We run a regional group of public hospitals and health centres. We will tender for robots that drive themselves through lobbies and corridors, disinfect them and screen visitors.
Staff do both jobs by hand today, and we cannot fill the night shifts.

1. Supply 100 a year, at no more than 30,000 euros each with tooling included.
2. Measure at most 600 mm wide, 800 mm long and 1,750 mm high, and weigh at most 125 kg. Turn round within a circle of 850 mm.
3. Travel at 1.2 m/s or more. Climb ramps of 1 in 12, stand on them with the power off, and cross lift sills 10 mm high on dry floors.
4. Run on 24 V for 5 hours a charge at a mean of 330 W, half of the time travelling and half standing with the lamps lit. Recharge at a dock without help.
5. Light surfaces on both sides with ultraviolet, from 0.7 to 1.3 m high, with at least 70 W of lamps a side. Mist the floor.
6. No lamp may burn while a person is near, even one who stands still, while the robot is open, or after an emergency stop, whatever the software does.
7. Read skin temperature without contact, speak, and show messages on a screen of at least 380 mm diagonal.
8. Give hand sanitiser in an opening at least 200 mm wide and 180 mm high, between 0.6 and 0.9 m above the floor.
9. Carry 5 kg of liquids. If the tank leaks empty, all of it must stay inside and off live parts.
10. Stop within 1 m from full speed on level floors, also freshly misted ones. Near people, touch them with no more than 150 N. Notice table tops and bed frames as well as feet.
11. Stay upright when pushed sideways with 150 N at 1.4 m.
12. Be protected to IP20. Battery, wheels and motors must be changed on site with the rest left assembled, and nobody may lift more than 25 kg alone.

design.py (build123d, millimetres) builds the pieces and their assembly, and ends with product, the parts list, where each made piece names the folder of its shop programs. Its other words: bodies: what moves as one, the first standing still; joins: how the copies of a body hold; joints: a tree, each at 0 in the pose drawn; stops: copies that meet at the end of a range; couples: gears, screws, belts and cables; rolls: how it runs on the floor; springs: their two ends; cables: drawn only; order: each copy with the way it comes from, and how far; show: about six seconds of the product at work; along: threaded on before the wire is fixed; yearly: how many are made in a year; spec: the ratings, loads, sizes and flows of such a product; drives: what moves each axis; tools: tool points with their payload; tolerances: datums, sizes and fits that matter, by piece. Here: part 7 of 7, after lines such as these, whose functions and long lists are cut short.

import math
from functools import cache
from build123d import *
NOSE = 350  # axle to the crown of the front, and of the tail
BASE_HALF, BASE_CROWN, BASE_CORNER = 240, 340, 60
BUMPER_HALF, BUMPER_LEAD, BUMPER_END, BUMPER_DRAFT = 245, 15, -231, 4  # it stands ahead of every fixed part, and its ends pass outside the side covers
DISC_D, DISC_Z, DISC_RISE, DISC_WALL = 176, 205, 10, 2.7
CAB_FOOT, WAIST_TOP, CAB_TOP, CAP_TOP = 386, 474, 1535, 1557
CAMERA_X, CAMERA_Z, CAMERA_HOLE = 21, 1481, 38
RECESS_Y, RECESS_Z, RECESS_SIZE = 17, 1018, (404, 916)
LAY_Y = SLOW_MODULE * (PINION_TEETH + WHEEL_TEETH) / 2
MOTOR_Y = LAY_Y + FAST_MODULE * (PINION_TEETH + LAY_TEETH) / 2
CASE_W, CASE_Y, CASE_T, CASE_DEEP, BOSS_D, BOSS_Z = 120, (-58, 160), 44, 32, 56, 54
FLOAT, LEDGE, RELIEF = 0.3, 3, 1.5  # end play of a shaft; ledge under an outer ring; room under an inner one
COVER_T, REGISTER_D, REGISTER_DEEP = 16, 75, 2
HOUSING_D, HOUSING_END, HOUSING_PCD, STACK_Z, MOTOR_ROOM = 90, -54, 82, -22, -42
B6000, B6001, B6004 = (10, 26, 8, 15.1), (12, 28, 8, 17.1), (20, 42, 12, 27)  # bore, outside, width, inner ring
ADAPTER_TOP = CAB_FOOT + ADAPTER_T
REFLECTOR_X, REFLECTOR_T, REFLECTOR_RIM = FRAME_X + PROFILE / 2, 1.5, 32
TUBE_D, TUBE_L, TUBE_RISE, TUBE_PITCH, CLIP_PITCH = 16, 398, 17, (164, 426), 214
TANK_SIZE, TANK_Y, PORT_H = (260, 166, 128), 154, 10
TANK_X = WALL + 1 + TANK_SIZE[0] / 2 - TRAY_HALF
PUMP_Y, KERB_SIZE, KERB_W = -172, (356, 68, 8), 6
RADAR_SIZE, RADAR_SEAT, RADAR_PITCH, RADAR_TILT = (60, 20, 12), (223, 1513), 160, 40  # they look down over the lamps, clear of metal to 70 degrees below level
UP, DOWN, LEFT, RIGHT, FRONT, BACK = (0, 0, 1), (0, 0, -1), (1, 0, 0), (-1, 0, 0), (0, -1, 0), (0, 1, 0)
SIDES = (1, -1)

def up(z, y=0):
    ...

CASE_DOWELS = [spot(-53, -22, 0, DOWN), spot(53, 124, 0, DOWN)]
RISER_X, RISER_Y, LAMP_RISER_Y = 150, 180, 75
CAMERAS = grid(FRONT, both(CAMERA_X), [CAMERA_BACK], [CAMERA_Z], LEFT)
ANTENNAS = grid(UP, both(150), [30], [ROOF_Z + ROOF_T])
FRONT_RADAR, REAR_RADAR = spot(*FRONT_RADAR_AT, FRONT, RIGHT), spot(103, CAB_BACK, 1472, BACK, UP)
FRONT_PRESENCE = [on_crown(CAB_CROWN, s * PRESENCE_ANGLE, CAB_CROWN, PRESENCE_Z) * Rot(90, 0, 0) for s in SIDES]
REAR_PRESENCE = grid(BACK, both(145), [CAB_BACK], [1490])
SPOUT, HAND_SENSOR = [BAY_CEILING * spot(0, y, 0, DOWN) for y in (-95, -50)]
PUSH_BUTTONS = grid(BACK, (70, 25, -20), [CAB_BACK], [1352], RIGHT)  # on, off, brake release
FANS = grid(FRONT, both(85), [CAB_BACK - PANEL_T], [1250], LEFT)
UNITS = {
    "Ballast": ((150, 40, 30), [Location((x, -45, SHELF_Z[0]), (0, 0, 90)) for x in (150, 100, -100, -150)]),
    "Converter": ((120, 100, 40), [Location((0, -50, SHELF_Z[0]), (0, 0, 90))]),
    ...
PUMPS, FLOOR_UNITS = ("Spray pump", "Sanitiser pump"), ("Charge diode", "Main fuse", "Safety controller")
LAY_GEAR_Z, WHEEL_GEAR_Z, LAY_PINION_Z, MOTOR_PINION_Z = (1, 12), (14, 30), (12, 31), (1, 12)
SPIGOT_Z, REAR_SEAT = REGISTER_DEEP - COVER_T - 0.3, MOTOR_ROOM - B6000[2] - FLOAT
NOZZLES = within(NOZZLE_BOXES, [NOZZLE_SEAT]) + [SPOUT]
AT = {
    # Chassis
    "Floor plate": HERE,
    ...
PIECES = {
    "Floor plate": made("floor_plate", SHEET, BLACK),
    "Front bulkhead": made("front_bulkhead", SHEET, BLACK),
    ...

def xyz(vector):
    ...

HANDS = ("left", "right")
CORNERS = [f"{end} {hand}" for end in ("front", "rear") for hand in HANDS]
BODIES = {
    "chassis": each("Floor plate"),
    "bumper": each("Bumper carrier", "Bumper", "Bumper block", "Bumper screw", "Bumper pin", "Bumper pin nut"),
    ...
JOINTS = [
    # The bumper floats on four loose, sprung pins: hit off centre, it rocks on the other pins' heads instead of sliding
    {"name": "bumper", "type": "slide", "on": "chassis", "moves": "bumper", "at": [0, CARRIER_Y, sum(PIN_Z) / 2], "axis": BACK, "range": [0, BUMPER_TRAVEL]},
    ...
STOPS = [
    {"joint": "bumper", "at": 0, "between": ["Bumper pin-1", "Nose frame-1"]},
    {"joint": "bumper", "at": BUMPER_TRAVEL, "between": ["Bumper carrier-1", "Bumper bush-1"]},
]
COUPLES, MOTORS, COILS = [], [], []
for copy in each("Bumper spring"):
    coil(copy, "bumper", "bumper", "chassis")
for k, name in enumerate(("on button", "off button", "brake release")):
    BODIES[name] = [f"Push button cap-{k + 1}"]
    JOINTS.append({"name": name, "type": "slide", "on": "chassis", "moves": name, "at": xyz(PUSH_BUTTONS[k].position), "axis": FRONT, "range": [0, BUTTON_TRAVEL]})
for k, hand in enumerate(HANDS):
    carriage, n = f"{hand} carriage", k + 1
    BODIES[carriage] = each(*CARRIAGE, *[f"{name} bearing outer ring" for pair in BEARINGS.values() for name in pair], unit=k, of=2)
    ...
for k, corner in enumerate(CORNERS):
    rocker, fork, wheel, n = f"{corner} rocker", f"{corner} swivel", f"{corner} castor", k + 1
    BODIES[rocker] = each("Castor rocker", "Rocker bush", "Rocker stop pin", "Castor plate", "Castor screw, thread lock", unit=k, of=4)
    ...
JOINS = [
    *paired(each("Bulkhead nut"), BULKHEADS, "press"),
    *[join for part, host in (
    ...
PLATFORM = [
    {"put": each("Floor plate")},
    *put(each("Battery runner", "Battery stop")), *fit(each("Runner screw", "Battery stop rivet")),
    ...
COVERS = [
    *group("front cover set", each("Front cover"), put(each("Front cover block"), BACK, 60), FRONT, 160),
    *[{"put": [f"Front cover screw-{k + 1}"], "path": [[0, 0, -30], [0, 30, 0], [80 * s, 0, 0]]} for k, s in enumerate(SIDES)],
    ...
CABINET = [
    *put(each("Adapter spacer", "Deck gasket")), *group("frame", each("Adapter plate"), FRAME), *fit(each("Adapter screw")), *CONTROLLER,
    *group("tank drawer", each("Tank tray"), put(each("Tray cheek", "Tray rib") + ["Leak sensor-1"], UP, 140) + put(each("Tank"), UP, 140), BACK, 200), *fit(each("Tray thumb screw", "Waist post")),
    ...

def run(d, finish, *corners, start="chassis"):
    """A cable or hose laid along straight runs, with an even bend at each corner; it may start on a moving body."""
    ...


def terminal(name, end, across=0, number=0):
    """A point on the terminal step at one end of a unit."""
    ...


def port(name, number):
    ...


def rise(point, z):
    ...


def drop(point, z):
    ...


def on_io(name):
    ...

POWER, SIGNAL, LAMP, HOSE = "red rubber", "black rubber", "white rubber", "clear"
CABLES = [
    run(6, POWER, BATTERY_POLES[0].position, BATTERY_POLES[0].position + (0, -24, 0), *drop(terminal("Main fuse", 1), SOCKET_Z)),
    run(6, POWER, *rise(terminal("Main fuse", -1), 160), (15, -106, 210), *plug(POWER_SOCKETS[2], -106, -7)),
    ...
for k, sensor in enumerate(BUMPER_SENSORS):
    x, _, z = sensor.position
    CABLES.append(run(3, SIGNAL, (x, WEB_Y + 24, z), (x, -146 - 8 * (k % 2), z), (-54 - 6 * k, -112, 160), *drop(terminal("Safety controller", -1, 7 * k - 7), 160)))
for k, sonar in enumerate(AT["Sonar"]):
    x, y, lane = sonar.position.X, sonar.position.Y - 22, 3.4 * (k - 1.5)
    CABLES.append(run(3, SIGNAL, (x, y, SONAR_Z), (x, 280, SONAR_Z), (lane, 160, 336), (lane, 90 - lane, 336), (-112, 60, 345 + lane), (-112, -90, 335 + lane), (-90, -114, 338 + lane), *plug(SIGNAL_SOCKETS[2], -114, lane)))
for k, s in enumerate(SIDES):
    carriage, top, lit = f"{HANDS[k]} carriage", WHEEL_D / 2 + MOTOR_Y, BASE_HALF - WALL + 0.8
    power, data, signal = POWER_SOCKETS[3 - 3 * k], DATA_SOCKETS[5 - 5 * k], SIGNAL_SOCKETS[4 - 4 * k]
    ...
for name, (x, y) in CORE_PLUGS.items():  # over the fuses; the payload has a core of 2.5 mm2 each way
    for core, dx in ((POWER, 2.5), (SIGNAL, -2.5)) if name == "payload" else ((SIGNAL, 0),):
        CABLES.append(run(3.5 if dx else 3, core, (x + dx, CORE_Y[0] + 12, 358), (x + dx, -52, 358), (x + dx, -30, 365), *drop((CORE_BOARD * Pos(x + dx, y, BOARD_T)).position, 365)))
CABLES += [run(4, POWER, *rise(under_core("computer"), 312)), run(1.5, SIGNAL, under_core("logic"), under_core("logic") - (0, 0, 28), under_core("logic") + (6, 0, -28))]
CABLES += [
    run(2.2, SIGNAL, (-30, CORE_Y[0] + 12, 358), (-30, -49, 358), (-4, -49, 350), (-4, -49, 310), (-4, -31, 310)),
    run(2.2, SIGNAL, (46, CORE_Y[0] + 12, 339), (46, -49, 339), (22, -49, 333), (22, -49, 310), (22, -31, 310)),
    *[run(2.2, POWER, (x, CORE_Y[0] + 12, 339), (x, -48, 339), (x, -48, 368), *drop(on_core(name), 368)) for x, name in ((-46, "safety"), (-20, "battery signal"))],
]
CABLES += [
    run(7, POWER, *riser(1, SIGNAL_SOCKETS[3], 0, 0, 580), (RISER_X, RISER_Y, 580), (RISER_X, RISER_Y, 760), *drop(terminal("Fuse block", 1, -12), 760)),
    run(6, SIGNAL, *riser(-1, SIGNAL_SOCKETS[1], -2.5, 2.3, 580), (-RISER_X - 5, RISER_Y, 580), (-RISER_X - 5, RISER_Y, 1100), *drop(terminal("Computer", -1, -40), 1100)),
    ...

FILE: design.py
for k, s in enumerate(SIDES):
    nozzle, pump = NOZZLES[k], UNITS[PUMPS[k]][1][0].position - (UNITS[PUMPS[k]][0][0] / 2, 0, -21)
    presence, rear = FRONT_PRESENCE[k], REAR_PRESENCE[k]
    CABLES += [
        run(6, HOSE, *rise(port("Spray pump", k + 1), 475), *drop((nozzle * up(-41)).position, 475), (nozzle * up(-18)).position),
        run(3, POWER, pump, pump - (16, 0, 0), (pump.X - 16, PUMP_Y, 566), (s * RISER_X, RISER_Y + 8, 566), (s * RISER_X, RISER_Y + 8, 1070), *drop(on_io(f"{HANDS[k]} pump"), 1070)),
        run(3, SIGNAL, (CAMERAS[k] * up(0)).position, (s * CAMERA_X, -140, CAMERA_Z), *drop(terminal("Computer", 1, 4 * s), 1300)),
        run(3, SIGNAL, (ANTENNAS[k] * up(-14)).position, (s * 150, 30, 1440), *drop(terminal("Modem", 1, -15 - 8 * s), 1200)),
        run(2.5, SIGNAL, (presence * up(-20)).position, (presence * up(-50)).position, (s * 150, -200, 1035), (s * 100, 30, 1110), *drop(terminal("Lamp controller", -1, -3 * s), 1090)),
        run(2.5, SIGNAL, (rear * up(-20)).position, (rear * up(-60)).position, *drop(terminal("Lamp controller", 1, 3 - 3 * s), 1130)),
        *[run(1.4, core, (FANS[k] * Pos(dx, -58, 0.7)).position, (s * 85 + dx, 205, 1186), *drop(on_io(f"{HANDS[k]} fan") + (dx, 0, 0), 1100)) for core, dx in ((POWER, -0.8), (SIGNAL, 0.8))],
    ]
CABLES += [run(2.5, SIGNAL, (button * up(-37)).position, (button * up(-75)).position, *drop(on_io(name), 1100)) for name, button in zip(("on", "off", "brake release"), PUSH_BUTTONS)]
CABLES.append(run(2.5, SIGNAL, (HAND_SENSOR * up(-20)).position, (0, -215, 1040), (0, -100, 1080), *drop(on_io("hand"), 1080)))
for k, radar in enumerate(AT["Flank radar"]):
    start, turn = [(radar * up(6, -RADAR_SIZE[1] / 2 - y)).position for y in (0, 14)]
    CABLES.append(run(2.5, SIGNAL, start, turn, *rise(Vector(math.copysign(80, turn.X), turn.Y, turn.Z), 1300), *drop(terminal("Lamp controller", *((-1, -15), (1, 12), (-1, -9), (1, 18))[k]), 1150)))

CABLES += [
    run(2.5, SIGNAL, *[(FRONT_RADAR * up(6, -RADAR_SIZE[1] / 2 - y)).position for y in (0, 35)], *drop(terminal("Lamp controller", -1, -6), 1080)),
    run(2.5, SIGNAL, REAR_RADAR.position, (REAR_RADAR * up(-40)).position, *drop(terminal("Lamp controller", 1, 3), 1140)),
]

# Each ballast feeds one column of two tubes, with a twin lead to each of its four holders
for k, s in enumerate(SIDES):
    for column, e in enumerate(SIDES):
        ballast, y, inside = 2 * k + (column if k else 1 - column), RECESS_Y + e * (TUBE_PITCH[0] / 2 - 26), s * (REFLECTOR_X - 36)
        CABLES.append(run(3, POWER, *rise(terminal("Lamp contactor", -1, 16 - 7 * ballast, 1), 745 + 5 * ballast), *drop(terminal("Ballast", -1, 0, ballast), 745 + 5 * ballast)))
        for n, dz in enumerate((TUBE_PITCH[1] - 7, 1.5, -1.5, 7 - TUBE_PITCH[1])):
            z, lane = RECESS_Z + dz, (s * RISER_X + 3 * (n - 1.5), LAMP_RISER_Y + 3 * e)
            lead = [(s * (REFLECTOR_X + 12), y + e * 16, z), (s * (REFLECTOR_X + 12), y, z), (inside, y, z)]
            way = [(*lane, max(z - 60, 1012)), (*lane, 790)] if n == 0 else [(*lane, z), (*lane, 790)]
            CABLES.append(run(2.5, LAMP, *lead, *way[: 2 if n < 3 else 1], *([(*lane, 730)] if n == 3 else []), *drop(terminal("Ballast", 1, 8 * (n - 1.5), ballast), 730)))


def seats(z, dowel_z):
    """The bearing seats and dowel holes that set the gears' centres."""
    points = [(0, 0, z), (0, LAY_Y, z), *[(dowel.position.X, dowel.position.Y, dowel_z) for dowel in CASE_DOWELS]]
    return [{"at": xyz(point), "size": "H7", "position": 0.03, "ra": 0.8} for point in points]


def shoulders(*points):
    """The faces that set the shafts' end play: at most four in a chain, which leaves 0.1 or more."""
    return [{"at": xyz(point), "place": 0.05} for point in points]


def drawing(datums, features):
    return {"general": "ISO 2768-mK", "datums": [xyz(point) for point in datums], "features": features}


def ledge(bearing, y, z):
    return (bearing[1] / 2 - LEDGE / 2, y, z)


MOTOR_SEAT = REGISTER_DEEP + B6001[2] - COVER_T
MOTOR_BORES = [{"at": [d / 2, MOTOR_Y, z], "size": "H7", "position": 0.05, "ra": 0.8} for d, z in ((B6001[1], MOTOR_SEAT - 4), (REGISTER_D, 1.2 - COVER_T))]
TOLERANCES = {
    "Gear case": drawing([(55, 60, 0), (B6004[1] / 2, 0, CASE_DEEP + 6)], seats(CASE_DEEP + 4, 4) + shoulders(ledge(B6004, 0, CASE_DEEP + B6004[2] + FLOAT), ledge(B6000, LAY_Y, CASE_DEEP + B6000[2] + FLOAT))),
    "Gear cover": drawing([(55, 60, 0), (B6004[1] / 2, 0, -6)], seats(-4, -4) + MOTOR_BORES + shoulders(ledge(B6004, 0, -B6004[2]), ledge(B6000, LAY_Y, -B6000[2]), ledge(B6001, MOTOR_Y, MOTOR_SEAT), (55, 60, -COVER_T))),
    "Motor housing": drawing([(HOUSING_PCD / 2, 0, -COVER_T)], [{"at": [0, 0, MOTOR_ROOM - 4], "size": "H7", "position": 0.03}, *shoulders(ledge(B6000, 0, REAR_SEAT))]),
    "Wheel shaft": drawing([(0, 11.5, 0)], shoulders((0, 11.5, WHEEL_GEAR_Z[0]))),
    "Wheel gear": drawing([(0, 30, WHEEL_GEAR_Z[0])], shoulders((0, 12, CASE_DEEP))),
    "Lay shaft": drawing([(0, 5.4, 0)], shoulders((0, 6, CASE_DEEP))),
    "Motor shaft": drawing([(0, 6.5, MOTOR_SEAT)], shoulders((0, 5.4, MOTOR_ROOM))),
}
FAN_JOINTS = [f"{hand} fan" for hand in HANDS]
product = {
    "name": "Indoor disinfection and health-screening mobile robot",
    "yearly": 100,
    "pieces": PIECES,
    "bodies": BODIES,
    "joins": JOINS,
    "joints": JOINTS,
    "stops": STOPS,
    "couples": COUPLES,
    "springs": COILS,
    "drives": MOTORS,
    "tools": [{"on": "Tank-1", "at": [TANK_X, TANK_Y, ADAPTER_TOP + TANK_SIZE[2] / 2], "payload_kg": 5}],
    "rolls": {"along": FRONT, "wheels": [[f"{hand} wheel", f"Tyre-{k + 1}"] for k, hand in enumerate(HANDS)] + [[f"{corner} castor", f"Castor wheel-{k + 1}"] for k, corner in enumerate(CORNERS)]},
    "cables": CABLES,
    "order": PLATFORM + CABINET + COVERS,  # cables and hoses are laid before the skins that hide them
    "show": [
        {"move": {"roll": 1000, **dict.fromkeys(FAN_JOINTS, 1800)}, "seconds": 2},
        {"light": True, "seconds": 0.2},
        {"move": dict.fromkeys(FAN_JOINTS, 2880), "seconds": 1, "steady": True},
        {"light": False, "seconds": 0.1},
        {"move": {"roll": 850, **{f"{corner} swivel": 180 for corner in CORNERS}}, "seconds": 0.7},
        {"move": {"roll": 200}, "seconds": 1.2},
        {"move": {"lock": 90}, "seconds": 0.3},
        {"move": {"door": 90}, "seconds": 0.9},
    ],
    "tolerances": TOLERANCES,
    "spec": {
        "size": [2 * (BASE_HALF + DISC_RISE), 2 * NOSE + BUMPER_LEAD, CAP_TOP],
        "grams": 110000,  # an estimate: 62 kg of platform and 48 kg of cabinet
        "volts": 24,
        "watts": 330,
        "ip": 20,
        "run_hours": 5,
        "mates": [["Display bracket-1", "VESA 100"]],
        "flows": [{"of": "water", "bar": 4, "in": xyz((nozzle * up(-17)).position), "out": xyz((nozzle * up(12)).position), "bore": 1} for nozzle in NOZZLES],
    },
}
